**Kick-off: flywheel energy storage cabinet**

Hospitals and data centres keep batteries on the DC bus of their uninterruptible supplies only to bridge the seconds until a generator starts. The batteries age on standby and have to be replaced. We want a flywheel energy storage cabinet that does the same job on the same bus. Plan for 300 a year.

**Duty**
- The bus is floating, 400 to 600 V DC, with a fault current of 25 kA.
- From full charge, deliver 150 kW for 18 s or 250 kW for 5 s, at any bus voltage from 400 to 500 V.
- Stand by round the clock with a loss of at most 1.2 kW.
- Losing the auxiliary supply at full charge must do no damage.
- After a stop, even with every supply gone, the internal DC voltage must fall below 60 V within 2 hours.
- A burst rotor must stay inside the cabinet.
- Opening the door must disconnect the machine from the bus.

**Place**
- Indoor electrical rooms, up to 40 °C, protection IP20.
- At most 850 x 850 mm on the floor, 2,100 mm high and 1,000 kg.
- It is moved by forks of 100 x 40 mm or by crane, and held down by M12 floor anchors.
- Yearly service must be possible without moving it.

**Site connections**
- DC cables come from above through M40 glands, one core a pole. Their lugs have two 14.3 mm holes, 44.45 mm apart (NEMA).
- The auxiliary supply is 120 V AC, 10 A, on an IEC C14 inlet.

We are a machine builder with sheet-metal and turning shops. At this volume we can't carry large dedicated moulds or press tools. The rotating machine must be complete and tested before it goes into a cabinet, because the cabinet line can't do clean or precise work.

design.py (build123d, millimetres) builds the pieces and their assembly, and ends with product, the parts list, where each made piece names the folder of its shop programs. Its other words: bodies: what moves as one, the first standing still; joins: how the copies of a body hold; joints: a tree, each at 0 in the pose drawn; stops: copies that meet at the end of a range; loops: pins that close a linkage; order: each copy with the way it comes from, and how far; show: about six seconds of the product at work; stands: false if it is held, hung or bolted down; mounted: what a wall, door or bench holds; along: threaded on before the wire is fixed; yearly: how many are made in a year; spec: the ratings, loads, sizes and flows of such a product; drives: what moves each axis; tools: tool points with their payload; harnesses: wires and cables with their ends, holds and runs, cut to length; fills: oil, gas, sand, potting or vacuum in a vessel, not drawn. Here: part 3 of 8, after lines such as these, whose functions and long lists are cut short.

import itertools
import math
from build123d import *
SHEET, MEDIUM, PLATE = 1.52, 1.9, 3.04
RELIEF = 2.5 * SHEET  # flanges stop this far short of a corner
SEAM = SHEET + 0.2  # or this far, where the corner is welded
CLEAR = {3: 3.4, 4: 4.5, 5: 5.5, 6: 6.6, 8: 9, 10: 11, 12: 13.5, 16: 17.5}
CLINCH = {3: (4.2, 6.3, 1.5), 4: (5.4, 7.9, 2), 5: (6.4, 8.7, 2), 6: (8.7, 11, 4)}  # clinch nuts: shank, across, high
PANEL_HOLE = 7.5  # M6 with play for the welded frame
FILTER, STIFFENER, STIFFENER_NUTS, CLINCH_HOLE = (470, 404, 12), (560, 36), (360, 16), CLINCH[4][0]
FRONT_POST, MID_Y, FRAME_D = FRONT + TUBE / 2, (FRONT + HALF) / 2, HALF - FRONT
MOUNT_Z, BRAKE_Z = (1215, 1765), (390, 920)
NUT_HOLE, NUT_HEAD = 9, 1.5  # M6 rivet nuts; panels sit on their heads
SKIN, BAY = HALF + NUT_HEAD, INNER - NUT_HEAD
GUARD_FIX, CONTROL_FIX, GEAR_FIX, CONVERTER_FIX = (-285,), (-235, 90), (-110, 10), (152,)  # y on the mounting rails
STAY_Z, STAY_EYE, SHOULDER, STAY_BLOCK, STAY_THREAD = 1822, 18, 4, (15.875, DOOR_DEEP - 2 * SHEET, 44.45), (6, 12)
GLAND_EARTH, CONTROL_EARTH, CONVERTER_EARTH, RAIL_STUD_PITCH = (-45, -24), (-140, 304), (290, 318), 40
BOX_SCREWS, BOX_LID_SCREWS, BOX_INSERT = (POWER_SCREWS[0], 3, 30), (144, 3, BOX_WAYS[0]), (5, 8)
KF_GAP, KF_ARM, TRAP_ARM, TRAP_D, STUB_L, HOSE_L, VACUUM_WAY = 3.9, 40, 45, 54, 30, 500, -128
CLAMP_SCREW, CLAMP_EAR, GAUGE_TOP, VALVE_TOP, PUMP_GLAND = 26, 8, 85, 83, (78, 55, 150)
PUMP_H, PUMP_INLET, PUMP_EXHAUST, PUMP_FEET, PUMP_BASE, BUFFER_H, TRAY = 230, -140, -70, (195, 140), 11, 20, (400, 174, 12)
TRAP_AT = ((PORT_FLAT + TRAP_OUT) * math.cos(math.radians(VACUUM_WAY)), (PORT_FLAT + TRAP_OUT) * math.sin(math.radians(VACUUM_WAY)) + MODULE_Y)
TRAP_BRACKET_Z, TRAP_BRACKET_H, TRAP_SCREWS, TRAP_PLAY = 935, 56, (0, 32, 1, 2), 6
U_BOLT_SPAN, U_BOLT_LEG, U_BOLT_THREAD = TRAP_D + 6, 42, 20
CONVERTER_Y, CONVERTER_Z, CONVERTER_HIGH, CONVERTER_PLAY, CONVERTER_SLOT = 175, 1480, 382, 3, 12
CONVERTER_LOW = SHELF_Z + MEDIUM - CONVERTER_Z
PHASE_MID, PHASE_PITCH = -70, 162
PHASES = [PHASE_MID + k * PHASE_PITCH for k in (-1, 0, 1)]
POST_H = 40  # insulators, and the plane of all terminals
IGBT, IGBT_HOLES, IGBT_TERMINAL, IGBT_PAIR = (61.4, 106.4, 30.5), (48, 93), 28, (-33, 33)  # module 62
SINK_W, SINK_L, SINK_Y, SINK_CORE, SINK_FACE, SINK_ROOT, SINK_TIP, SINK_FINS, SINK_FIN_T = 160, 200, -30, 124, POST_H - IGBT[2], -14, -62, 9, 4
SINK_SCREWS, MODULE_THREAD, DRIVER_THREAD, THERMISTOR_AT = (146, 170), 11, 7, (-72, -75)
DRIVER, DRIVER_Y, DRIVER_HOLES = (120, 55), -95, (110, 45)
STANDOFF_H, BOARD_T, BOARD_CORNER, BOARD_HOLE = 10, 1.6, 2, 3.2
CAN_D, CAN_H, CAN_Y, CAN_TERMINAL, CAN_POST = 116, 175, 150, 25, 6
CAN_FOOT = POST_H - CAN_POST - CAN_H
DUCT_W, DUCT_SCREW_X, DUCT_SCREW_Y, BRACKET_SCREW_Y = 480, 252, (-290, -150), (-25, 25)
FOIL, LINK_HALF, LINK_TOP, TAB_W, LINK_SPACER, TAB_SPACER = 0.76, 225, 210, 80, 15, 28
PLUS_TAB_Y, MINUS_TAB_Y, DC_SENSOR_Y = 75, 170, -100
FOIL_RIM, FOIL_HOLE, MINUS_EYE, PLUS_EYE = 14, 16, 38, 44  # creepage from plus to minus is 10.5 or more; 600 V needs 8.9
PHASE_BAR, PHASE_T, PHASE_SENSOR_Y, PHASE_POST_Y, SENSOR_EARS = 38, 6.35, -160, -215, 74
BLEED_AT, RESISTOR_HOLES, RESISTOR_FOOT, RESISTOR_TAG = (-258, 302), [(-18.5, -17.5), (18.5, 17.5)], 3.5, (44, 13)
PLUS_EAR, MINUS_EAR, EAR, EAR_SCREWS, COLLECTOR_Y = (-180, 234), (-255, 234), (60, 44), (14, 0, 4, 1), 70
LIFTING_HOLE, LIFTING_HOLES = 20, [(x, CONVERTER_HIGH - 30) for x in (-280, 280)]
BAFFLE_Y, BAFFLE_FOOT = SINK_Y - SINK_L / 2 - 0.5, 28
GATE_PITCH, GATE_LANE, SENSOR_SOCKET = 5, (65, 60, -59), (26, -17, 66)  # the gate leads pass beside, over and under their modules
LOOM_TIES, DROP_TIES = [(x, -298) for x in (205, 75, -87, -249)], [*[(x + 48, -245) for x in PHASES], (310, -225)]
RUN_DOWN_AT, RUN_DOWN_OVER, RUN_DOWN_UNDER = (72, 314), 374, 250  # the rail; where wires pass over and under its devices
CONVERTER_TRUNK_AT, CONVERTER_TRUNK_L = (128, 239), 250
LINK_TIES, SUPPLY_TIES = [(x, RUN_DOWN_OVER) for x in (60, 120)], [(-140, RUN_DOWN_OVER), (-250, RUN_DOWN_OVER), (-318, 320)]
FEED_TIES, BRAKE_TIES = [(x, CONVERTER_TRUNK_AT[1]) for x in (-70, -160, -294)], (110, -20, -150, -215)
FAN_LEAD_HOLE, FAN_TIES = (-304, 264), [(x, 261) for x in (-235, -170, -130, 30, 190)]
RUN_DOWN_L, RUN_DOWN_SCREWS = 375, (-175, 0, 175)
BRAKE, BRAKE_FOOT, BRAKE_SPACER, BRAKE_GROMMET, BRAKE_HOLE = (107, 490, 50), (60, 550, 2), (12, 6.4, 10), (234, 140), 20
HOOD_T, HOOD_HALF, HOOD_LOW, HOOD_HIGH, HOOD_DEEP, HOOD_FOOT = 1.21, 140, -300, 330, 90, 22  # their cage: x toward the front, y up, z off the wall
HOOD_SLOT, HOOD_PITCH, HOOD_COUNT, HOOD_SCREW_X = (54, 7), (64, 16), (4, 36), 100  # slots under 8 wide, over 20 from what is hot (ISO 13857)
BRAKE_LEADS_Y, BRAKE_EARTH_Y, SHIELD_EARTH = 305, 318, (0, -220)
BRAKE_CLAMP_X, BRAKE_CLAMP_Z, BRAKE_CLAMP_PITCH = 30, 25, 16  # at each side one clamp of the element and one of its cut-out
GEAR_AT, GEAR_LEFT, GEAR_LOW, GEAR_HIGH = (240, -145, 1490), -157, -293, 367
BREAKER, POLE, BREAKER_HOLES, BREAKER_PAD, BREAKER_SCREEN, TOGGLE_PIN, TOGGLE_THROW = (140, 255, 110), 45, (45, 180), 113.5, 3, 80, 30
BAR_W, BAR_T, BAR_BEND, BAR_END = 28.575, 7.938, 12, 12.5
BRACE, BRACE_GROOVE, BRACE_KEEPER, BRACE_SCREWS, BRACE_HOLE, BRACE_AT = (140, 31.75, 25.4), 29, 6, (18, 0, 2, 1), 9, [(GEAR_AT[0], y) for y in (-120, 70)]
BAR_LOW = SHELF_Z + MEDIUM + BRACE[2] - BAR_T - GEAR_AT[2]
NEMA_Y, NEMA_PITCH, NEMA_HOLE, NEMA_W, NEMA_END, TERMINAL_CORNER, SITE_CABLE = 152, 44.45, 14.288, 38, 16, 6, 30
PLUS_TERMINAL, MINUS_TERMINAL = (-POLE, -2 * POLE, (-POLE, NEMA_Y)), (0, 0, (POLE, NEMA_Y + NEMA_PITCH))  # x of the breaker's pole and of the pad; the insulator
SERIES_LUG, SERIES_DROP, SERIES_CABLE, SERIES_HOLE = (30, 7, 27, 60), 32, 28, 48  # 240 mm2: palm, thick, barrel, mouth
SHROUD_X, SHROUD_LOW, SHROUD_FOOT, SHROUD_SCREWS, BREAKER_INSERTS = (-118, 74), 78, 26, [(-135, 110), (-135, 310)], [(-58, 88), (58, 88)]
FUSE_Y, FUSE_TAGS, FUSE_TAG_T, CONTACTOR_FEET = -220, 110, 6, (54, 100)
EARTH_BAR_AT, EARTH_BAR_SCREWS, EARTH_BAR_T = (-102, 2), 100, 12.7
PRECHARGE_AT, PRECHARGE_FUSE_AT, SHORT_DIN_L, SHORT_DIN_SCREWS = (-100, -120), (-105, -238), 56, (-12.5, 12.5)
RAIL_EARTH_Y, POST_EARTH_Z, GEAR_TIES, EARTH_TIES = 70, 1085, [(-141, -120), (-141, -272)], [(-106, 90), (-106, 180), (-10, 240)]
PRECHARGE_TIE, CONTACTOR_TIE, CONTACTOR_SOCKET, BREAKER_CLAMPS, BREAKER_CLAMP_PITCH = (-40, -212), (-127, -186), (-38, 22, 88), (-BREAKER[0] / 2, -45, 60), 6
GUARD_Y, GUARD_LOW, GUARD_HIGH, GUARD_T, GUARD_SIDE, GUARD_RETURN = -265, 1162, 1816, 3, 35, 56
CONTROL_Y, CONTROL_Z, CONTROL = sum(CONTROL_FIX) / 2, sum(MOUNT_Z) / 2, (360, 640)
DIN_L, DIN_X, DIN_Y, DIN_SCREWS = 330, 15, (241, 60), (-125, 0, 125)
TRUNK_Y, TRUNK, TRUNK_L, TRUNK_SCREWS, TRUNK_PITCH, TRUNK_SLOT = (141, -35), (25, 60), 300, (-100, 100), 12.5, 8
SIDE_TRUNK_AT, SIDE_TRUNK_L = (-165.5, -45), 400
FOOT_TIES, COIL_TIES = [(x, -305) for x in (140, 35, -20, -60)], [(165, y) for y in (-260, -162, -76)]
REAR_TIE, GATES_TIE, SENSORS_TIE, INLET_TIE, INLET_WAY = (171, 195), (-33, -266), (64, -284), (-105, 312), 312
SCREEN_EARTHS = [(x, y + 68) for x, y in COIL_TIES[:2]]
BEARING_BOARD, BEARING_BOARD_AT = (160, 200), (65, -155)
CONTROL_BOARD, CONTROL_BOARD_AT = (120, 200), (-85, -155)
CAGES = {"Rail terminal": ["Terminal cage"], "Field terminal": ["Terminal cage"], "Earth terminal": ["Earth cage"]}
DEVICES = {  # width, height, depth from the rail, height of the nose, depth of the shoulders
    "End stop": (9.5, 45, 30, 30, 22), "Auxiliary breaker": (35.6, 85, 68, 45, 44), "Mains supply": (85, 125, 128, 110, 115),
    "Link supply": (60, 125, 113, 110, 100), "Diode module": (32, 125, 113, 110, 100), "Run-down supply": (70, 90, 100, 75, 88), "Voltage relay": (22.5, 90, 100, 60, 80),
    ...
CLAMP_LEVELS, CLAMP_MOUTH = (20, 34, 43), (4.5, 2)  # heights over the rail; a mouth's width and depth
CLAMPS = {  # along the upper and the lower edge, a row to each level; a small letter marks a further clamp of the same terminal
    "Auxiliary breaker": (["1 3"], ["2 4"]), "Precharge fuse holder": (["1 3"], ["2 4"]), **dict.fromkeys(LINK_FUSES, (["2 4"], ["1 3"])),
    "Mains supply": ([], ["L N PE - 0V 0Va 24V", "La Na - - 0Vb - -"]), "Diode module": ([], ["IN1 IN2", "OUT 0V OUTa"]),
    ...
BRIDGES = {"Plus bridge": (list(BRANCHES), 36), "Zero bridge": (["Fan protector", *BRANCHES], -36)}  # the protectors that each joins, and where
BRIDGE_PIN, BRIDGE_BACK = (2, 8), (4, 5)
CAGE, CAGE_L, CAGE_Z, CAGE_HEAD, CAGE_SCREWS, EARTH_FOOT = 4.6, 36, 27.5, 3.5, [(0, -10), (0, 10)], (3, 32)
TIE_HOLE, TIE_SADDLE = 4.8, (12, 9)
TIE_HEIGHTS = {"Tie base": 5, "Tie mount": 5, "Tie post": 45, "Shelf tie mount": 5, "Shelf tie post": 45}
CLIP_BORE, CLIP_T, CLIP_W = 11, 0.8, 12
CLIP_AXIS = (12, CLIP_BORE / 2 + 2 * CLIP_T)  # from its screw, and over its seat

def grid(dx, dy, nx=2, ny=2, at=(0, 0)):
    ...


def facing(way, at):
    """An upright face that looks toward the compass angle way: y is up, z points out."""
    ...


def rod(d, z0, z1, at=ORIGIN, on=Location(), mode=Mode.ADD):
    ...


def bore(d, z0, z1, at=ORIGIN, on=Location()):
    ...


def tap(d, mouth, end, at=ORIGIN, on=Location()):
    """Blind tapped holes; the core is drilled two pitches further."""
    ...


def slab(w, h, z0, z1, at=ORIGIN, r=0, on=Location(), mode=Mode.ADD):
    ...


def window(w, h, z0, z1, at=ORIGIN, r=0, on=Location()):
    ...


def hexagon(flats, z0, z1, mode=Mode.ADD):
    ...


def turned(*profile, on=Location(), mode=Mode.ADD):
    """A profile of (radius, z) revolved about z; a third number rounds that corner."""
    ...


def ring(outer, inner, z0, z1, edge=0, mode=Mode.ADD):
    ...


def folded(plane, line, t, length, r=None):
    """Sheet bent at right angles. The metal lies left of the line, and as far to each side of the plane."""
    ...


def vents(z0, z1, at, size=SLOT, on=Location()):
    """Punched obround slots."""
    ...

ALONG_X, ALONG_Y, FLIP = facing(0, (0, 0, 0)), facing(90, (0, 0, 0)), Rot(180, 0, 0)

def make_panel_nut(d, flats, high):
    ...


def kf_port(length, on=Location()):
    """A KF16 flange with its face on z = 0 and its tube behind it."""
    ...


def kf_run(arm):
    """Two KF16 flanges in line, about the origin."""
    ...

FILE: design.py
def make_vacuum_tee():
    with BuildPart() as tee:
        kf_run(KF_ARM)
        kf_port(KF_ARM - 8, facing(-90, (0, KF_ARM, 0)))
        Box(22, 22, 22)
        bore(16, -12, 12)
        bore(15, 0, 12, on=ALONG_Y)
    return tee.part


def make_vacuum_gauge():
    with BuildPart() as gauge:
        kf_port(28)
        slab(33, 33, 28, 79, r=4)
        slab(27, 12.5, 79, GAUGE_TOP)  # socket D-sub 9
    return gauge.part


def make_vacuum_valve():
    with BuildPart() as valve:
        kf_run(KF_ARM)
        Box(38, 38, 38)
        rod(36, 19, 75, on=ALONG_Y)  # coil
        rod(8, 75, VALVE_TOP, on=ALONG_Y)  # socket M8
        bore(16, -20, 20)
    return valve.part


def make_oil_trap():
    with BuildPart() as trap:
        rod(TRAP_D, -22, 70, on=ALONG_Y)
        kf_port(TRAP_ARM, Pos(0, 0, -TRAP_ARM))
        kf_port(TRAP_ARM - 20, facing(90, (0, -TRAP_ARM, 0)))
        bore(TRAP_D - 4, -20, 68, on=ALONG_Y)
        bore(16, -30, 0)
        bore(16, -30, 0, on=ALONG_Y)
    return trap.part


def make_trap_bracket():  # keeps the line's weight and the hose's pull off the housing's port; the slots take up the frame's tolerance
    x, y = TRAP_AT[0] + BAY, TRAP_AT[1] - TRAP_D / 2 - FRONT_POST
    with BuildPart() as bracket:
        folded(Plane.XY, [(x + U_BOLT_SPAN / 2 + 14, y), (0, y), (0, -14)], PLATE, TRAP_BRACKET_H)
        for face, at in ((Plane.YZ, grid(*TRAP_SCREWS)), (Plane.XZ.offset(-y), grid(U_BOLT_SPAN, 0, 2, 1, (x, 0)))):
            with BuildSketch(face):
                with Locations(*at):
                    SlotCenterToCenter(TRAP_PLAY, CLEAR[6])
            extrude(amount=PLATE, mode=Mode.SUBTRACT)
    return bracket.part


def make_u_bolt():
    r = U_BOLT_SPAN / 2
    with BuildPart() as bolt:
        with BuildSketch():
            with Locations((r, 0)):
                Circle(3)
        revolve(axis=Axis.Y, revolution_arc=180)
        rod(6, 0, U_BOLT_LEG, grid(U_BOLT_SPAN, 0, 2, 1))
    return bolt.part


def make_vacuum_hose():
    cuff, folds = 16, 39
    wave = [(11.5 if k % 2 else 9, cuff + k * (HOSE_L - 2 * cuff) / (2 * folds)) for k in range(2 * folds + 1)]
    with BuildPart() as hose:
        kf_port(cuff)
        kf_port(cuff, Pos(0, 0, HOSE_L) * FLIP)
        turned(*wave, (8, HOSE_L - cuff), (8, cuff))
    return hose.part


def make_mist_filter():
    with BuildPart() as can:
        kf_port(26)
        turned((8, 24), (28, 24), (28, 100), (25, 104), (5, 104), (5, 101), (25, 98), (25, 27), (8, 27))
    return can.part


def make_centering_ring():  # its O-ring is drawn squeezed
    with BuildPart() as seal:
        ring(17, 16, -4, 4)
        ring(29.2, 16, -KF_GAP / 2, KF_GAP / 2)
    return seal.part


def make_clamp_half():
    with BuildPart() as clamp:
        rod(45, -8, 8)
        slab(2 * CLAMP_SCREW + 10, 2 * CLAMP_EAR, -8, 8)
        turned((0, -8), (11, -8), (11, -6.04), (16, -4.7), (16, 4.7), (11, 6.04), (11, 8), (0, 8), mode=Mode.SUBTRACT)
        bore(CLEAR[5], 0, 20, [(CLAMP_SCREW, 0)], ALONG_Y)
        bore(5, 0, 20, [(-CLAMP_SCREW, 0)], ALONG_Y)
        window(80, 41, -8, 8, [(0, -20)])
    return clamp.part


def make_vacuum_pump():
    with BuildPart() as pump:
        top = PUMP_H - 30
        slab(120, top - 8, -195, 0, [(0, top / 2 + 4)], r=10, on=ALONG_X)  # oil box
        rod(115, 0, 195, [(0, 78)], ALONG_X)  # motor
        chamfer(pump.edges().group_by(Axis.X)[-1], 6)
        slab(86, 74, 120, 172, [(78, 0)], r=4)  # terminal box
        rod(19, 37, PUMP_GLAND[1], [(-PUMP_GLAND[0], PUMP_GLAND[2])], ALONG_Y)  # gland M16, which grips its cord
        slab(PUMP_FEET[0] + 30, PUMP_FEET[1] + 22, 0, PUMP_BASE, r=6)
        rod(32, -64, -60, [(150, 90)], ALONG_Y)  # sight glass
        rod(14, -66, -60, [(175, 28)], ALONG_Y)  # drain plug
        rod(22, top, top + 10, [(-22, 0)])  # filler
        for x in (PUMP_INLET, PUMP_EXHAUST):
            kf_port(30, Pos(x, 0, PUMP_H) * FLIP)
        bore(CLEAR[6], 0, PUMP_BASE, grid(*PUMP_FEET))
    return pump.part


def make_mount_stud():
    with BuildPart() as plate:
        turned((0, -18), (3, -18), (3, 0), (10, 0), (10, 2), (0, 2))
    return plate.part


def make_mount_rubber():
    with BuildPart() as rubber:
        rod(20, 2, BUFFER_H - 2)
        bore(10, BUFFER_H - 7, BUFFER_H)
    return rubber.part


def make_mount_socket():
    with BuildPart() as plate:
        rod(20, BUFFER_H - 2, BUFFER_H)
        rod(10, BUFFER_H - 7, BUFFER_H)
        bore(6, BUFFER_H - 6, BUFFER_H)
    return plate.part

def make_drip_tray():
    x, y, h = TRAY[0] / 2, TRAY[1] / 2, TRAY[2]
    with BuildPart() as tray:
        folded(Plane.XZ, [(-x, h), (-x, 0), (x, 0), (x, h)], SHEET, 2 * y - 2 * RELIEF)
        folded(Plane.YZ, [(-y, h), (-y, 0), (y, 0), (y, h)], SHEET, 2 * x - 2 * RELIEF)
        slab(SHEET, 2 * (y - SEAM), RELIEF, h, grid(2 * x - SHEET, 0, 2, 1))  # the corners are welded oil-tight
        slab(2 * (x - SEAM), SHEET, RELIEF, h, grid(0, 2 * y - SHEET, 1))
        bore(CLEAR[6], 0, SHEET, grid(*PUMP_FEET))
    return tray.part


# ---------------------------------------------------------------- converter

PLUS_TAB, MINUS_TAB = (GEAR_AT[0] - POLE, PLUS_TAB_Y), (GEAR_AT[0] + POLE, MINUS_TAB_Y)
MODULES = [(x + dx, 0) for x in PHASES for dx in IGBT_PAIR]
CANS = [(x, CAN_Y) for x in PHASES]
PLUS_BOLTS = [(x, IGBT_TERMINAL) for x, _ in MODULES] + [(x - CAN_TERMINAL, y) for x, y in CANS]
MINUS_BOLTS = MODULES + [(x + CAN_TERMINAL, y) for x, y in CANS]
PHASE_POSTS = [(x, PHASE_POST_Y) for x in PHASES]
CURRENT_SENSORS = [(x, PHASE_SENSOR_Y) for x in PHASES] + [(MINUS_TAB[0], DC_SENSOR_Y)]
DUCT_SCREWS = [(side * DUCT_SCREW_X, y) for side in (-1, 1) for y in DUCT_SCREW_Y]
BRACKET_SCREWS = [(side * DUCT_SCREW_X, y) for side in (-1, 1) for y in BRACKET_SCREW_Y]
SINK_NUTS = [p for x in PHASES for p in grid(*SINK_SCREWS, at=(x, SINK_Y))]
MODULE_SCREWS = [p for x in IGBT_PAIR for p in grid(*IGBT_HOLES, at=(x, 0))]
BAFFLE_SCREWS = grid(PHASE_PITCH, 0, 3, 1, (0, 10 - BAFFLE_FOOT))
BLEED = Pos(BLEED_AT) * Rot(0, 0, 90)


def make_converter_panel():  # its face is z = 0; it stands on the shelf, against the right rails, and shims fill the play on the left
    left = CONVERTER_PLAY - BAY
    with BuildPart() as panel:
        folded(Plane.XZ.offset(-(CONVERTER_LOW + CONVERTER_HIGH) / 2), [(left, 38), (left, -PLATE), (BAY, -PLATE), (BAY, 38)], PLATE, CONVERTER_HIGH - CONVERTER_LOW)
        window(SINK_CORE + 2, SINK_L + 2, -PLATE, 0, [(x, SINK_Y) for x in PHASES], r=1.5)
        bore(CAN_D + 2, -PLATE, 0, CANS)
        bore(LIFTING_HOLE, -PLATE, 0, [*LIFTING_HOLES, FAN_LEAD_HOLE])
        bore(TIE_HOLE, -PLATE, 0, LOOM_TIES + DROP_TIES + LINK_TIES + SUPPLY_TIES + FEED_TIES + FAN_TIES + [(BRAKE_GROMMET[0], y) for y in BRAKE_TIES])
        bore(CLEAR[10], -PLATE, 0, [*PHASE_POSTS, PLUS_TAB, MINUS_TAB])
        bore(CLINCH[5][0], -PLATE, 0, SINK_NUTS)
        bore(CLEAR[8], -PLATE, 0, [CONVERTER_EARTH])
        bore(4, -PLATE, 0, [p for at in CURRENT_SENSORS for p in grid(SENSOR_EARS, 0, 2, 1, at)])
        bore(4, -PLATE, 0, DUCT_SCREWS, Pos(PHASE_MID, 0))
        bore(4, -PLATE, 0, BRACKET_SCREWS, Pos(PHASE_MID, CAN_Y))
        bore(4, -PLATE, 0, RESISTOR_HOLES, BLEED)
        bore(4, -PLATE, 0, [(x, 0) for x in RUN_DOWN_SCREWS], Pos(RUN_DOWN_AT))
        bore(4, -PLATE, 0, [(x, 0) for x in TRUNK_SCREWS], Pos(CONVERTER_TRUNK_AT))
        with BuildSketch(Plane.YZ):
            with Locations(*[(z - CONVERTER_Z, CONVERTER_Y - CONVERTER_FIX[0]) for z in MOUNT_Z]):
                SlotOverall(CONVERTER_SLOT, PANEL_HOLE)
        extrude(amount=BAY, both=True, mode=Mode.SUBTRACT)
    return panel.part


def make_heat_sink():  # sink 62, for two modules
    pitch = (SINK_CORE - SINK_FIN_T) / (SINK_FINS - 1)
    with BuildPart() as sink:
        with BuildSketch(Plane.XZ.offset(-SINK_Y)):
            Rectangle(SINK_W, SINK_FACE, align=(Align.CENTER, Align.MIN))
            Rectangle(SINK_CORE, -SINK_TIP, align=(Align.CENTER, Align.MAX))
            with Locations(*grid(pitch, 0, SINK_FINS - 1, 1, (0, SINK_TIP))):
                SlotOverall(2 * (SINK_ROOT - SINK_TIP), pitch - SINK_FIN_T, rotation=90, mode=Mode.SUBTRACT)  # round roots spare the die's tongues
        extrude(amount=SINK_L / 2, both=True)
        tap(6, SINK_FACE, SINK_FACE - MODULE_THREAD, MODULE_SCREWS)
        tap(3, SINK_FACE, SINK_FACE - DRIVER_THREAD, grid(*DRIVER_HOLES, at=(0, DRIVER_Y)))
        bore(4, 0, SINK_FACE, [THERMISTOR_AT])
        bore(CLEAR[5], 0, SINK_FACE, grid(*SINK_SCREWS, at=(0, SINK_Y)))
    return sink.part


def hat(deep, t, length, middle=0):
    """A hat section whose feet lie on z = 0 and whose crown stands toward -z."""
    x, foot = DUCT_W / 2, DUCT_SCREW_X + 8
    folded(Plane.XZ.offset(-middle), [(foot, 0), (x, 0), (x, -deep), (-x, -deep), (-x, 0), (-foot, 0)], t, length)


def make_air_duct():
    with BuildPart() as duct:
        top = SINK_Y + SINK_L / 2
        hat(-SINK_TIP, SHEET, top - CONVERTER_LOW, (top + CONVERTER_LOW) / 2)
        bore(CLEAR[4], -SHEET, 0, DUCT_SCREWS)
        window(26, 26, -SHEET, 0, [(PLUS_TAB[0] - PHASE_MID, PLUS_TAB_Y)])  # clear of the insulator's bolt
        bore(CLEAR[4], SINK_TIP - SHEET, SINK_TIP, BAFFLE_SCREWS, Pos(0, BAFFLE_Y))
    return duct.part


def make_duct_baffle():  # shuts the gaps between the heat sinks, so that the air passes their fins
    with BuildPart() as baffle:
        folded(Plane.YZ, [(-BAFFLE_FOOT, 0), (0, 0), (0, -SINK_TIP - 1)], SHEET, DUCT_W - 2 * RELIEF)
        window(SINK_CORE, 4 * SHEET, 10, -SINK_TIP, grid(PHASE_PITCH, 0, 3, 1))
        bore(CLINCH_HOLE, 0, SHEET, BAFFLE_SCREWS)
    return baffle.part


def make_capacitor_bracket():
    with BuildPart() as bracket:
        hat(-CAN_FOOT - PLATE, MEDIUM, 80)
        bore(CLEAR[4], -MEDIUM, 0, BRACKET_SCREWS)
        bore(13, CAN_FOOT, 0, grid(PHASE_PITCH, 0, 3, 1))
    return bracket.part


def link_plate(low, tab, ear):
    slab(2 * LINK_HALF, LINK_TOP - low, 0, PLATE, [(PHASE_MID, (LINK_TOP + low) / 2)], r=5)
    slab(tab[0] + 20, TAB_W, 0, PLATE, [(tab[0] / 2 + 10, tab[1])], r=5)
    slab(*EAR, 0, PLATE, [(ear[0], ear[1] - 10)], r=5)  # for the wires to the bleed resistor and the fuse holders
    bore(CLEAR[10], 0, PLATE, [tab])
    bore(CLINCH_HOLE, 0, PLATE, grid(*EAR_SCREWS, ear))


def make_plus_plate():
    with BuildPart() as plate:
        link_plate(IGBT_TERMINAL - 10, PLUS_TAB, PLUS_EAR)
        bore(CLEAR[6], 0, PLATE, PLUS_BOLTS)
        bore(PLUS_EYE, 0, PLATE, MINUS_BOLTS[len(MODULES):])
    return plate.part


def make_minus_plate():
    with BuildPart() as plate:
        link_plate(-10, MINUS_TAB, MINUS_EAR)
        bore(CLEAR[6], 0, PLATE, MINUS_BOLTS)
        bore(MINUS_EYE, 0, PLATE, PLUS_BOLTS)
    return plate.part


def make_link_insulation():  # the minus plate's spacers locate it
    low, high = -16, LINK_TOP + FOIL_RIM
    with BuildPart() as sheet:
        slab(2 * (LINK_HALF + FOIL_RIM), high - low, 0, FOIL, [(PHASE_MID, (low + high) / 2)], r=5)
        bore(FOIL_HOLE, 0, FOIL, PLUS_BOLTS)
        bore(LINK_SPACER + 0.4, 0, FOIL, MINUS_BOLTS)
    return sheet.part


def make_link_spacer():
    with BuildPart() as spacer:
        ring(LINK_SPACER, CLEAR[6], 0, PLATE + FOIL, 0.3)
    return spacer.part


def make_tab_spacer():
    with BuildPart() as spacer:
        ring(TAB_SPACER, CLEAR[10], 0, PLATE + FOIL, 0.3)
    return spacer.part


def make_phase_bar():
    with BuildPart() as bar:
        top, end = 10 - IGBT_TERMINAL, PHASE_POST_Y - 16
        slab(90, 36, 0, PHASE_T, [(0, top - 18)], r=4)
        slab(PHASE_BAR, top - end, 0, PHASE_T, [(0, (top + end) / 2)], r=4)
        bore(CLEAR[6], 0, PHASE_T, [(x, -IGBT_TERMINAL) for x in IGBT_PAIR])
        bore(CLEAR[10], 0, PHASE_T, [(0, PHASE_POST_Y)])
    return bar.part


def board_holes(size):
    columns = 3 if size[0] > 150 else 2
    return grid((size[0] - 10) / (columns - 1), size[1] / 2 - 5, columns, 3)


def make_gate_driver():
    with BuildPart() as board:
        slab(*DRIVER, 0, BOARD_T, r=BOARD_CORNER)
        bore(BOARD_HOLE, 0, BOARD_T, grid(*DRIVER_HOLES))
    return board.part


IGBT_PADS = grid(0, IGBT_TERMINAL, 1, 3)  # phase, minus, plus
IGBT_GATES, GATE_Z = {"HIGH": (-11, 48), "LOW": (11, 48)}, 14  # pairs of tabs: gate and emitter


def make_igbt_plate():
    with BuildPart() as plate:
        slab(IGBT[0], IGBT[1], 0, 3)
        bore(6.4, 0, 3, grid(*IGBT_HOLES))
    return plate.part


def make_igbt_case():
    with BuildPart() as case:
        slab(IGBT[0] - 1, 79, 3, IGBT[2] - 1)
        slab(34, IGBT[1] - 2, 3, GATE_Z)
        bore(6, IGBT[2] - 11, IGBT[2], IGBT_PADS)
    return case.part


def make_igbt_terminals():
    with BuildPart() as pads:
        slab(30.7, 15.4, IGBT[2] - 1, IGBT[2], IGBT_PADS)
        bore(6, 0, IGBT[2], IGBT_PADS)
        slab(2.8, 0.5, GATE_Z, GATE_Z + 8, [p for pair in IGBT_GATES.values() for p in grid(GATE_PITCH, 0, 2, 1, pair)])
    return pads.part


def make_sink_thermistor():
    with BuildPart() as probe:
        hexagon(7, 0, 8)
        shank(4, 6)
    return probe.part


def make_collector_tab():
    with BuildPart() as tab:
        folded(Plane.XZ, [(-8, 0), (0, 0), (0, 10)], SENSE_LUG_T, 6.3)
    return tab.part


def make_capacitor():
    with BuildPart() as can:
        turned((0, -16), (6, -16), (6, 0), (CAN_D / 2 - 2, 0), (CAN_D / 2, 2), (CAN_D / 2, CAN_H), (0, CAN_H))
        bore(16, CAN_H - 5, CAN_H, grid(2 * CAN_TERMINAL, 0, 2, 1))
    return can.part


def make_capacitor_terminals():
    with BuildPart() as posts:
        rod(16, CAN_H - 5, CAN_H + CAN_POST, grid(2 * CAN_TERMINAL, 0, 2, 1))
        bore(6, CAN_H - 4, CAN_H + CAN_POST, grid(2 * CAN_TERMINAL, 0, 2, 1))
    return posts.part


def make_current_sensor():
    with BuildPart() as sensor:
        slab(64, 22, 0, 76, r=2)
        slab(SENSOR_EARS + 12, 16, 0, 4, r=2)
        window(41, 22, POST_H - 8, POST_H + 18)
        slab(9, 6, SENSOR_SOCKET[2] - 4.5, SENSOR_SOCKET[2] + 4.5, [(SENSOR_SOCKET[0], SENSOR_SOCKET[1] + 3)])  # socket Micro-Fit 2x2
        bore(CLEAR[4], 0, 4, grid(SENSOR_EARS, 0, 2, 1))
    return sensor.part


def make_insulator():
    with BuildPart() as insulator:
        rod(32, 0, POST_H)
        with BuildSketch(Plane.XY.offset(12)):
            RegularPolygon(20, 8)
        extrude(amount=16)
        bore(10, 0, 17)
        bore(10, POST_H - 17, POST_H)
    return insulator.part


def make_resistor_housing():
    with BuildPart() as housing:
        slab(47, 65, 0, RESISTOR_FOOT)
        slab(27, 65, 0, 2 * RESISTOR_TAG[1])
        bore(19, -33, 33, [(0, RESISTOR_TAG[1])], ALONG_Y)
        bore(CLEAR[4], 0, RESISTOR_FOOT, RESISTOR_HOLES)
    return housing.part


def make_resistor_element():
    reach, high = RESISTOR_TAG
    with BuildPart() as element:
        rod(19, -34, 34, [(0, high)], ALONG_Y)
        rod(4, -reach, reach, [(0, high)], ALONG_Y)
    return element.part


BRAKE_SCREWS = grid(0, BRAKE_Z[1] - BRAKE_Z[0], 1)
BRAKE_PAIR = grid(GEAR_FIX[1] - GEAR_FIX[0], 0, 2, 1)
BRAKE_EARTHS, HOOD_MID = [(x, BRAKE_EARTH_Y) for x, _ in BRAKE_PAIR], (HOOD_LOW + HOOD_HIGH) / 2
HOOD_SCREWS = grid(2 * HOOD_SCREW_X, HOOD_HIGH - HOOD_LOW + HOOD_FOOT + 2, at=(0, HOOD_MID))
LEAD_WALL = facing(180, (-HOOD_HALF, BRAKE_LEADS_Y, SHEET + BRAKE_SPACER[2] + BRAKE_CLAMP_Z))


def make_brake_resistor():
    with BuildPart() as housing:
        slab(*BRAKE[:2], 0, BRAKE[2])
        chamfer(housing.edges().filter_by(Axis.Y).group_by(Axis.Z)[-1], 8)
        slab(*BRAKE_FOOT[:2], 0, BRAKE_FOOT[2], r=4)
        bore(PANEL_HOLE, 0, BRAKE_FOOT[2], BRAKE_SCREWS)
        mouths = [p for side in (-1, 1) for p in grid(BRAKE_CLAMP_PITCH, 0, 2, 1, (side * BRAKE_CLAMP_X, BRAKE_CLAMP_Z))]
        bore(CLAMP_MOUTH[0], BRAKE[1] / 2 - CLAMP_MOUTH[1], BRAKE[1] / 2, mouths, ALONG_Y)
    return housing.part


def make_brake_spacer():
    with BuildPart() as spacer:
        ring(*BRAKE_SPACER[:2], 0, BRAKE_SPACER[2])
    return spacer.part


def make_heat_shield():  # keeps the braking resistors' heat off the side panel; its fold is their cage's rear wall
    rear = -HOOD_HALF - SHEET
    with BuildPart() as shield:
        folded(Plane.XZ.offset(-HOOD_MID), [(rear, HOOD_DEEP), (rear, 0), (HOOD_HALF, 0)], SHEET, HOOD_HIGH - HOOD_LOW + 2 * HOOD_FOOT)
        bore(PANEL_HOLE, 0, SHEET, [(x, y) for x, _ in BRAKE_PAIR for _, y in BRAKE_SCREWS])
        bore(CLINCH_HOLE, 0, SHEET, HOOD_SCREWS + BRAKE_EARTHS)
        bore(CLEAR[8], 0, SHEET, [SHIELD_EARTH])
        bore(BRAKE_HOLE, 0, SHEET, on=LEAD_WALL)
    return shield.part


def make_resistor_cage():  # keeps hands off the braking resistors; it slides out to the front, and leaves their leads in place
    face, relief, rear = HOOD_DEEP - HOOD_T, 2.5 * HOOD_T, 2 - HOOD_HALF
    line = [(HOOD_LOW - HOOD_FOOT, SHEET), (HOOD_LOW, SHEET), (HOOD_LOW, face), (HOOD_HIGH, face), (HOOD_HIGH, SHEET), (HOOD_HIGH + HOOD_FOOT, SHEET)]
    with BuildPart() as cage:
        folded(Plane.YZ.offset((rear + HOOD_HALF - relief) / 2), line, HOOD_T, HOOD_HALF - relief - rear)
        folded(Plane.XZ.offset(-HOOD_MID), [(0, face), (HOOD_HALF, face), (HOOD_HALF, SHEET + 1)], HOOD_T, HOOD_HIGH - HOOD_LOW - 2 * relief)
        vents(face, HOOD_DEEP, grid(*HOOD_PITCH, *HOOD_COUNT, (0, HOOD_MID)), HOOD_SLOT)
        for y in (HOOD_LOW - HOOD_T, HOOD_HIGH):
            vents(y, y + HOOD_T, grid(*HOOD_PITCH, HOOD_COUNT[0], 4, (0, HOOD_DEEP / 2 + 3)), HOOD_SLOT, ALONG_Y)
        bore(CLEAR[4], SHEET, SHEET + HOOD_T, HOOD_SCREWS)
    return cage.part


LUG_T, LUG_MOUTH, ANGLE_LUG_DROP, ANGLE_LUG_MOUTH, EARTH_LUG_T = 5, 60, 28, 50, 2.4
LUG_PALM, LUG_FUNNEL = 26, 1  # behind its funnel a crimped barrel is full of conductor
EARTH_LUGS = {"Earth lug": (16, EARTH_LUG_T, 10.6, 31), "Bond lug": (15, 1.3, 7, 25)}  # 35 and 10 mm2: palm, thick, barrel, mouth
SENSE_LUG_T, SENSE_LUG_MOUTH, SENSE_BARREL = 0.8, 22, 4.6


def lug(hole, palm, t, barrel, mouth):
    """A tube lug: the palm lies on z = 0, the cable leaves along +y."""
    slab(palm, 1.4 * palm, 0, t, [(0, 0.2 * palm)], r=0.3 * palm)
    rod(barrel, 0.8 * palm, mouth, [(0, barrel / 2 + 0.2)], ALONG_Y)
    bore(0.76 * barrel, mouth - LUG_FUNNEL, mouth, [(0, barrel / 2 + 0.2)], ALONG_Y)
    bore(hole, 0, t)


def make_motor_lug():  # lug M12
    with BuildPart() as terminal:
        lug(13, LUG_PALM, LUG_T, 20.4, LUG_MOUTH)
    return terminal.part


def make_earth_lug(name):  # lug M8; the palm is as wide as the toothed washer
    with BuildPart() as terminal:
        lug(8.4, *EARTH_LUGS[name])
    return terminal.part


def make_sense_lug(d):
    with BuildPart() as terminal:
        lug(d + 0.4, 1.5 * d + 2, SENSE_LUG_T, SENSE_BARREL, SENSE_LUG_MOUTH)
    return terminal.part


def angle_lug(palm, t, barrel, mouth, drop):
    """A lug M10 whose barrel stands square on its palm."""
    slab(palm, drop + 26, 0, t, [(0, -drop / 2)], r=8)
    rod(barrel, 0, mouth, [(0, -drop)])
    bore(barrel - 5, mouth - LUG_FUNNEL, mouth, [(0, -drop)])
    bore(10.5, 0, t)


def make_angle_lug():
    with BuildPart() as terminal:
        angle_lug(LUG_PALM, LUG_T, 20.5, ANGLE_LUG_MOUTH, ANGLE_LUG_DROP)
    return terminal.part


def make_series_lug():
    with BuildPart() as terminal:
        angle_lug(*SERIES_LUG, SERIES_DROP)
    return terminal.part


# ---------------------------------------------------------------- switchgear and controls

FUSE_HIGH, FUSE_LOW = FUSE_Y + FUSE_TAGS / 2, FUSE_Y - FUSE_TAGS / 2
GEAR_POSTS = [PLUS_TERMINAL[2], MINUS_TERMINAL[2], (-POLE, FUSE_HIGH), (-POLE, FUSE_LOW)]
BREAKER_PADS = grid(POLE, 2 * BREAKER_PAD, 3, 2)
SERIES_PADS = [(0, -BREAKER_PAD), (POLE, BREAKER_PAD)]  # a cable behind the panel joins them: plus takes one pole and minus two, 250 V each
BREAKER_FACE = BREAKER_SCREEN + BREAKER[2]
SITE_EARTH, FRAME_EARTH = (0, 22), (0, -22)
GEAR_NUTS = {5: grid(*BREAKER_HOLES) + grid(*CONTACTOR_FEET, at=(POLE, FUSE_Y)), 6: grid(0, EARTH_BAR_SCREWS, 1, 2, EARTH_BAR_AT)}


def make_switchgear_panel():  # its face is z = 0
    with BuildPart() as panel:
        right = BAY - GEAR_AT[0]
        folded(Plane.XZ.offset(-(GEAR_LOW + GEAR_HIGH) / 2), [(right, GEAR_AT[1] - GEAR_FIX[1] - 20), (right, 0), (GEAR_LEFT, 0), (GEAR_LEFT, -25)], PLATE, GEAR_HIGH - GEAR_LOW)
        bore(CLEAR[10], -PLATE, 0, GEAR_POSTS)
        for d, at in GEAR_NUTS.items():
            bore(CLINCH[d][0], -PLATE, 0, at)
        bore(CLEAR[10], -PLATE, 0, [SITE_EARTH], Pos(EARTH_BAR_AT))
        bore(4, -PLATE, 0, RESISTOR_HOLES, Pos(PRECHARGE_AT))
        bore(4, -PLATE, 0, [(x, 0) for x in SHORT_DIN_SCREWS], Pos(PRECHARGE_FUSE_AT))
        bore(4, -PLATE, 0, [*SHROUD_SCREWS, CONTACTOR_TIE])
        bore(TIE_HOLE, -PLATE, 0, [*GEAR_TIES, *EARTH_TIES, PRECHARGE_TIE])
        bore(SERIES_HOLE, -PLATE, 0, [(x, y + math.copysign(SERIES_DROP, y)) for x, y in SERIES_PADS])
        bore(PANEL_HOLE, 0, right, [(z - GEAR_AT[2], GEAR_AT[1] - y) for z in MOUNT_Z for y in GEAR_FIX], ALONG_X)
    return panel.part


def make_breaker_screen():
    with BuildPart() as screen:
        slab(BREAKER[0] + 6, BREAKER[1] + 6, 0, BREAKER_SCREEN, r=3)
        bore(CLEAR[5], 0, BREAKER_SCREEN, grid(*BREAKER_HOLES))
    return screen.part


def site_terminal(pole, pad, post):
    """From a pole of the breaker to a NEMA pad 2 for one core of 240 or 300 mm2, with an ear for its insulator."""
    low, high = BREAKER_PAD - BAR_END, NEMA_Y + NEMA_END
    with BuildPart() as bar:
        with BuildSketch() as outline:
            for at, size in (((pole, (low + high) / 2), (BAR_W, high - low)), ((pad, NEMA_Y + NEMA_PITCH / 2), (NEMA_W, NEMA_PITCH + 2 * NEMA_END)),
                             (((pad + post[0]) / 2, post[1]), (post[0] - pad + BAR_W, 2 * NEMA_END))):
                with Locations(at):
                    Rectangle(*size)
            for grow in (TERMINAL_CORNER, -TERMINAL_CORNER - 3, 3):  # rounds the inside corners, then the outside ones
                offset(amount=grow)
        extrude(amount=BAR_T)
        bore(CLEAR[10], 0, BAR_T, [(pole, BREAKER_PAD), post])
        bore(NEMA_HOLE, 0, BAR_T, [(pad, NEMA_Y), (pad, NEMA_Y + NEMA_PITCH)])
    return bar.part


def make_terminal_bar():  # minus
    return site_terminal(*MINUS_TERMINAL)


def make_cranked_terminal_bar():  # plus
    return site_terminal(*PLUS_TERMINAL)


def make_terminal_shroud():  # the site's bus keeps the terminals live with the breaker off, so this stays on when the guard comes off
    (left, right), floor = SHROUD_X, SHROUD_LOW - 2 * GUARD_T
    near, far = left + 2 * GUARD_T, -right - 1
    with BuildPart() as shroud:
        folded(Plane.XZ.offset(-(SHROUD_LOW + GEAR_HIGH) / 2), [(left - SHROUD_FOOT, 0), (left, 0), (left, BREAKER_FACE), (right, BREAKER_FACE), (right, 1)], GUARD_T, GEAR_HIGH - SHROUD_LOW)
        folded(Plane.YZ.offset((near + far) / 2), [(floor, 2), (floor, BREAKER_FACE), (NEMA_Y, BREAKER_FACE)], GUARD_T, far - near)  # closes it beside the breaker
        bore(CLEAR[4], 0, GUARD_T, SHROUD_SCREWS)
        bore(CLEAR[4], BREAKER_FACE, BREAKER_FACE + GUARD_T, BREAKER_INSERTS)
    return shroud.part


def make_link_bar():
    with BuildPart() as bar:
        span = -BREAKER_PAD - FUSE_HIGH
        slab(BAR_W, span + 2 * BAR_END, 0, BAR_T, [(0, span / 2)])
        bore(CLEAR[10], 0, BAR_T, [(0, 0), (0, span)])
    return bar.part


def feeder_run(tab_y, plates):
    """From the foot of the switchgear, under its panel, and up to a link plate's tab: near end, lowest face, far end, rear face."""
    return FUSE_LOW + BAR_END, BAR_LOW, CONVERTER_Z + tab_y - GEAR_AT[2] + BAR_END, GEAR_AT[1] - CONVERTER_Y + plates


PLUS_RUN, MINUS_RUN = feeder_run(PLUS_TAB_Y, PLATE), feeder_run(MINUS_TAB_Y, 2 * PLATE + FOIL)


def feeder(near, low, far, rear):
    folded(Plane.YZ, [(near, BAR_T), (low, BAR_T), (low, rear), (far, rear)], BAR_T, BAR_W, BAR_BEND)
    bore(CLEAR[10], 0, BAR_T, [(0, near - BAR_END)])
    bore(CLEAR[10], rear, rear + BAR_T, [(0, far - BAR_END)])


def make_plus_bar():
    with BuildPart() as bar:
        feeder(*PLUS_RUN)
    return bar.part


def make_minus_bar():
    with BuildPart() as bar:
        feeder(*MINUS_RUN)
    return bar.part


def make_bar_support():  # a 25 kA fault drives the feeder bars apart with 1.4 kN a metre
    long, wide, high = BRACE
    with BuildPart() as support:
        slab(long, wide, 0, high)
        window(BRACE_GROOVE, wide, high - BAR_T, high, grid(2 * POLE, 0, 2, 1))
        bore(BRACE_HOLE, 0, high, grid(*BRACE_SCREWS))  # it finds its place on the bars before it is bolted
    return support.part


def make_bar_keeper():
    with BuildPart() as keeper:
        slab(*BRACE[:2], 0, BRACE_KEEPER, r=3)
        bore(CLEAR[6], 0, BRACE_KEEPER, grid(*BRACE_SCREWS))
    return keeper.part


def make_earth_bar():
    with BuildPart() as bar:
        slab(25.4, EARTH_BAR_SCREWS + 24, 0, EARTH_BAR_T)
        bore(CLEAR[6], 0, EARTH_BAR_T, grid(0, EARTH_BAR_SCREWS, 1))
        bore(10, 0, EARTH_BAR_T, [SITE_EARTH])
        bore(8, 0, EARTH_BAR_T, [FRAME_EARTH])
    return bar.part


def make_breaker_case():
    with BuildPart() as case:
        w, h, d = BREAKER
        slab(w, h, 0, d)
        window(31.5, 56, 33, d, grid(POLE, h, 3, 2))
        bore(16, 19, 33, BREAKER_PADS)
        bore(5.4, 0, d, grid(*BREAKER_HOLES))
        bore(10, 72, d, grid(*BREAKER_HOLES))
        bore(4, d - 8, d, BREAKER_INSERTS)  # for a terminal cover
        bore(CLAMP_MOUTH[0], -w / 2, CLAMP_MOUTH[1] - w / 2, grid(BREAKER_CLAMP_PITCH, 0, 4, 1, BREAKER_CLAMPS[1:]), ALONG_X)  # shunt trip and auxiliary contact
        window(23, 28.6, TOGGLE_PIN - 8, d)  # its ends stop the toggle
        bore(6.1, -16, 16, [(0, TOGGLE_PIN)], ALONG_X)
    return case.part


def make_breaker_pads():
    with BuildPart() as pads:
        slab(29.7, 28, 33, POST_H - BREAKER_SCREEN, BREAKER_PADS)
        rod(16, 23, 33, BREAKER_PADS)  # captive nuts
        bore(10, 0, POST_H, BREAKER_PADS)
    return pads.part


def make_breaker_toggle():
    with BuildPart() as toggle:
        slab(22.5, 12, 0, 54, r=2)
        rod(13, -11.25, 11.25, on=ALONG_X)
        rod(6, -15.8, 15.8, on=ALONG_X)
        bore(6, -12, 12, [(0, 47)], ALONG_X)  # padlock
    return toggle.part


def make_fuse():  # the tags' underside is z = 0
    with BuildPart() as fuse:
        slab(51, 60, -22.5, 28.5, r=3)
        slab(25, FUSE_TAGS + 24, 0, FUSE_TAG_T)
        bore(CLEAR[10], 0, FUSE_TAG_T, grid(0, FUSE_TAGS, 1))
    return fuse.part


def make_main_contactor():
    with BuildPart() as case:
        slab(68, FUSE_TAGS + 26, 0, 6, r=4)
        slab(68, 76, 0, 98, r=8)
        slab(12, 9, CONTACTOR_SOCKET[0], 0, [CONTACTOR_SOCKET[1:]], on=ALONG_X)  # socket Micro-Fit 2x3: coil and mirror contacts
        slab(32, FUSE_TAGS + 26, 0, POST_H, r=2)
        bore(10, POST_H - 16, POST_H, grid(0, FUSE_TAGS, 1))
        bore(CLEAR[5], 0, 6, grid(*CONTACTOR_FEET))
    return case.part


def make_control_plate():  # its face is z = 0
    with BuildPart() as plate:
        slab(*CONTROL, -PLATE, 0, r=4)
        bore(PANEL_HOLE, -PLATE, 0, [(y - CONTROL_Y, z - CONTROL_Z) for y in CONTROL_FIX for z in MOUNT_Z])
        bore(4, -PLATE, 0, [(DIN_X + x, y) for x in DIN_SCREWS for y in DIN_Y] + [(x, y) for x in TRUNK_SCREWS for y in TRUNK_Y] + SCREEN_EARTHS)
        bore(4, -PLATE, 0, [(0, y) for y in TRUNK_SCREWS], Pos(SIDE_TRUNK_AT))
        bore(4, -PLATE, 0, [*COIL_TIES, GATES_TIE, SENSORS_TIE, INLET_TIE])
        bore(TIE_HOLE, -PLATE, 0, [*FOOT_TIES, REAR_TIE])
        bore(3, -PLATE, 0, board_holes(BEARING_BOARD), Pos(BEARING_BOARD_AT))
        bore(3, -PLATE, 0, board_holes(CONTROL_BOARD), Pos(CONTROL_BOARD_AT))
        bore(CLEAR[8], -PLATE, 0, [CONTROL_EARTH])
    return plate.part


def make_bearing_board():  # processor, probe demodulators, five current amplifiers
    with BuildPart() as board:
        slab(*BEARING_BOARD, 0, BOARD_T, r=BOARD_CORNER)
        bore(BOARD_HOLE, 0, BOARD_T, board_holes(BEARING_BOARD))
    return board.part


def make_control_board():  # converter control, sequence, vacuum and fans
    with BuildPart() as board:
        slab(*CONTROL_BOARD, 0, BOARD_T, r=BOARD_CORNER)
        bore(BOARD_HOLE, 0, BOARD_T, board_holes(CONTROL_BOARD))
    return board.part


def make_din_rail(length):  # DIN rail 35 x 7.5
    with BuildPart() as rail:
        slab(length, 27, 0, 7.5)
        slab(length, 35, 6.5, 7.5)
        window(length, 25, 1, 7.5)
        window(15, 5.3, 0, 1, grid(25, 0, length // 25, 1), r=2.6)
    return rail.part


def clamps(name):
    """The mouth of each clamp of a rail device."""
    w, h = DEVICES[name][:2]
    if name in CAGES:
        return {"top": (0, CAGE_L / 2, CAGE_Z), "bottom": (0, -CAGE_L / 2, CAGE_Z)}
    rows = [(row.split(), y, z) for edge, y in zip(CLAMPS.get(name, ()), (h / 2, -h / 2)) for row, z in zip(edge, CLAMP_LEVELS)]
    return {clamp: (w * ((k + 0.5) / len(row) - 0.5), y, z) for row, y, z in rows for k, clamp in enumerate(row) if clamp != "-"}

def make_rail_device(name):  # DIN foot; the rail's face is z = 0
    w, h, deep, nose, shoulder = DEVICES[name]
    with BuildPart() as case:
        slab(w, h, -5.5, shoulder)
        slab(w, nose, shoulder, deep)
        window(w, 32, -5.5, 0)
        window(w, 35.2, -1.2, 0)
        if name in CLAMPS:
            mouths = clamps(name).values()
            for edge in {y for _, y, _ in mouths}:
                bore(CLAMP_MOUTH[0], edge, edge - math.copysign(CLAMP_MOUTH[1], edge), [(-x, z) for x, y, z in mouths if y == edge], ALONG_Y)
            bore(4.5, shoulder - 4, shoulder, [(x, math.copysign(h / 2 - 3.5, y)) for x, y, z in mouths if z == CLAMP_LEVELS[0]])  # their screws
        for joined, y in BRIDGES.values():
            if name in joined:
                bore(BRIDGE_PIN[0], shoulder - BRIDGE_PIN[1], shoulder, [(0, y)])
    return case.part


def make_terminal_case(name):
    _, h, deep, _, _ = DEVICES[name]
    with BuildPart() as case:
        add(make_rail_device(name))
        window(CAGE, h, CAGE_Z - CAGE / 2, CAGE_Z + CAGE / 2)
        bore(CAGE_HEAD + 0.5, CAGE_Z, deep, CAGE_SCREWS)
        if name == "Earth terminal":
            window(*EARTH_FOOT, 0, CAGE_Z)
    return case.part


def make_terminal_cage(name):
    with BuildPart() as cage:
        slab(CAGE, CAGE_L, CAGE_Z - CAGE / 2, CAGE_Z + CAGE / 2)
        rod(CAGE_HEAD, CAGE_Z, CAGE_Z + 8, CAGE_SCREWS)
        window(CAGE, 0.8, CAGE_Z + 7, CAGE_Z + 8, CAGE_SCREWS)
        if name == "Earth terminal":
            slab(*EARTH_FOOT, 0, CAGE_Z)  # bears on the rail
    return cage.part


def make_bridge(name):  # its pins are sprung in the protectors' shafts
    joined, _ = BRIDGES[name]
    pitch = DEVICES[joined[0]][0]
    with BuildPart() as bridge:
        slab(pitch * len(joined) - 1, BRIDGE_BACK[0], 0, BRIDGE_BACK[1])
        rod(BRIDGE_PIN[0] + 0.03, 1 - BRIDGE_PIN[1], 0, grid(pitch, 0, len(joined), 1))
    return bridge.part


def make_wire_trunk(length, junctions=()):
    wide, high = TRUNK
    with BuildPart() as trunk:
        slab(length, wide, 0, high)
        slab(length, wide + 1, high - 2, high)  # beads for the cover
        window(length, wide - 3, 1.5, high)
        window(TRUNK_SLOT, wide + 1, 8, high, grid(TRUNK_PITCH, 0, round(length / TRUNK_PITCH), 1))
        for x in junctions:  # fingers are broken out where another duct meets it
            window(2 * TRUNK_PITCH + TRUNK_SLOT, wide / 2, 1.5, high, [(x, -wide / 2)])
        bore(CLEAR[4], 0, 1.5, [(x, 0) for x in TRUNK_SCREWS])
    return trunk.part


def make_trunk_cover(length):
    wide, high = TRUNK
    with BuildPart() as cover:
        slab(length, wide + 3.4, high - 4, high + 1.2)
        window(length, wide + 1, high - 2, high)
        window(length, wide, high - 4, high)
    return cover.part


def saddle(high):
    """The cables lie on it along x, and their tie passes under its bridge."""
    slab(*TIE_SADDLE, high - 5, high, r=1)
    if high > 5:
        turned((0, 0), (6, 0), (6, 2), (3.5, 4), (3.5, high - 5), (0, high - 5))
    window(5.2, TIE_SADDLE[1], high - 3.2, high - 1.4)


def make_tie_base():  # adhesive, where a hole would show outside or open a tube
    with BuildPart() as base:
        slab(19, 19, 0, 1.5, r=2)
        saddle(TIE_HEIGHTS["Tie base"])
    return base.part


def make_tie_mount(name, t):  # its split barb snaps through a sheet of this thickness
    r, high = TIE_HOLE / 2 - 0.05, TIE_HEIGHTS[name]
    with BuildPart() as mount:
        turned((0, -t - 4), (r - 1, -t - 4), (r + 0.5, -t), (r, -t), (r, 0), (0, 0))
        window(1.6, 2 * TIE_HOLE, -t - 4, 0)
        saddle(high)
    return mount.part


def make_tie_post():  # it screws in, for a barb has no room over the mounting rails
    with BuildPart() as post:
        saddle(TIE_HEIGHTS["Tie post"])
        shank(4, 4)
    return post.part


def make_loom_clip():  # its screw stands at the origin
    with BuildPart() as clip:
        slab(CLIP_W, CLIP_AXIS[0] + CLIP_W / 2, 0, 2 * CLIP_T, [(0, (CLIP_AXIS[0] - CLIP_W / 2) / 2)])
        rod(CLIP_BORE + 4 * CLIP_T - 0.2, -CLIP_W / 2, CLIP_W / 2, [CLIP_AXIS], ALONG_X)
        bore(CLIP_BORE, -CLIP_W / 2, CLIP_W / 2, [CLIP_AXIS], ALONG_X)
        bore(CLEAR[4], 0, 2 * CLIP_T)
    return clip.part


# ---------------------------------------------------------------- fasteners

CAP_HEAD = {3: (5.5, 2.5), 4: (7, 3), 5: (8.5, 4), 6: (10, 5), 8: (13, 6), 10: (16, 8), 12: (18, 10)}  # across, key
BUTTON_HEAD = {3: (5.7, 1.65, 2), 4: (7.6, 2.2, 2.5), 6: (10.5, 3.3, 4), 8: (14, 4.4, 5)}  # across, high, key
HEX_HEAD = {6: (10, 4, 14, 1.5), 8: (13, 5.3, 18, 2), 10: (16, 6.4, 23, 2.5), 16: (24, 10, 39, 4)}  # flats, high; washer across, thick
NUT = {6: (10, 5.2), 8: (13, 6.8), 12: (18, 10.8), 16: (24, 13)}  # flats, high
FLANGE_NUT = (4, 7, 4.6, 10)  # thread, flats, high, flange
WASHER = {4: (9, 4.3, 0.8), 6: (12, 6.4, 1.6)}  # across, bore, thick
TOOTHED_WASHER, CONICAL_WASHER = (15, 8.4, 0.8), (18, 8.4, 2)
GROMMET = {20: (15, 25, 2), 25: (19, 31, 2), 40: (32, 48, 2.2)}  # bore, across, lip


def shank(d, length):
    turned((0, -length), (d / 2 - 0.5, -length), (d / 2, 0.5 - length), (d / 2, 0), (0, 0))


def make_cap_screw(d, length):
    across, key = CAP_HEAD[d]
    with BuildPart() as screw:
        shank(d, length)
        turned((0, 0), (across / 2, 0), (across / 2, 0.9 * d), (across / 2 - 0.1 * d, d), (0, d))
        hexagon(key, 0.45 * d, d, Mode.SUBTRACT)
    return screw.part


def make_vented_screw(d, length):  # no air stays trapped under it in the vacuum
    screw = make_cap_screw(d, length)
    with BuildPart() as vented:
        add(screw)
        bore(d / 4, -length, d)
    return vented.part


def make_button_screw(d, length):
    across, high, key = BUTTON_HEAD[d]
    with BuildPart() as screw:
        with BuildSketch(Plane.XZ):
            with BuildLine():
                Polyline((0.62 * key, high), (0, high), (0, 0), (across / 2, 0), (across / 2, 0.15 * high))
                RadiusArc((across / 2, 0.15 * high), (0.62 * key, high), -0.55 * across)
            make_face()
        revolve(axis=Axis.Z)
        shank(d, length)
        hexagon(key, 0.4 * high, high, Mode.SUBTRACT)
    return screw.part


def make_washer_bolt(d, length):  # its conical washer is drawn flat; the length counts from under it
    flats, high, across, t = HEX_HEAD[d]
    with BuildPart() as bolt:
        shank(d, length)
        rod(across, 0, t)
        hexagon(flats, t, t + high)
    return bolt.part


def make_nut(d):
    return make_panel_nut(d, *NUT[d])


def make_lock_nut():
    flats, high = NUT[6]
    with BuildPart() as nut:
        hexagon(flats, 0, high)
        turned((0, high), (4.7, high), (4.7, 6.3), (4, 7), (0, 7))  # holds the nylon ring
        bore(6, 0, 7)
    return nut.part


def make_flange_nut():
    d, flats, high, across = FLANGE_NUT
    with BuildPart() as nut:
        turned((0, 0), (across / 2, 0), (across / 2, 0.2 * d), (0, 0.7 * d))
        hexagon(flats, 0, high)
        bore(d, 0, high)
    return nut.part


def make_shoulder_screw():
    with BuildPart() as screw:
        shank(6, 9)
        rod(8, 0, SHOULDER)
        rod(13, SHOULDER, SHOULDER + 5.5)
        hexagon(4, SHOULDER + 2.2, SHOULDER + 5.5, Mode.SUBTRACT)
    return screw.part


def make_washer_nut():
    flats, high = NUT[12]
    with BuildPart() as nut:
        rod(25, 0, 3)
        hexagon(flats, 3, 3 + high)
        bore(12, 0, 3 + high)
    return nut.part


def make_rivet_nut():
    with BuildPart() as nut:
        turned((3, -14), (4.1, -14), (NUT_HOLE / 2, -13.6), (NUT_HOLE / 2, 0), (6.5, 0), (6.5, NUT_HEAD), (3.3, NUT_HEAD), (3.3, -7.5), (3, -7.5))
    return nut.part


def make_clinch_nut(d):
    hole, across, high = CLINCH[d]
    with BuildPart() as nut:
        turned((d / 2, -0.9), (hole / 2, -0.9), (hole / 2, 0), (across / 2, 0), (across / 2, high), (d / 2, high))
    return nut.part


def make_brass_insert():
    with BuildPart() as insert:
        ring(BOX_INSERT[0], 4, -BOX_INSERT[1], 0)
    return insert.part


def make_plain_washer(d):
    across, hole, t = WASHER[d]
    with BuildPart() as washer:
        ring(across, hole, 0, t)
    return washer.part


def make_toothed_washer():  # its teeth are drawn flat
    across, hole, t = TOOTHED_WASHER
    with BuildPart() as washer:
        ring(across, hole, 0, t)
        with PolarLocations(across / 2, 10):
            Box(3.4, 1.8, 2 * t, mode=Mode.SUBTRACT)
    return washer.part


def make_conical_washer():  # drawn flat
    across, hole, t = CONICAL_WASHER
    with BuildPart() as washer:
        ring(across, hole, 0, t)
    return washer.part


def make_slotted_shim():  # hangs on its screw
    with BuildPart() as shim:
        slab(25, 30, 0, CONVERTER_PLAY, r=2)
        bore(CLEAR[6], 0, CONVERTER_PLAY)
        window(CLEAR[6], 30, 0, CONVERTER_PLAY, [(0, -15)])
    return shim.part
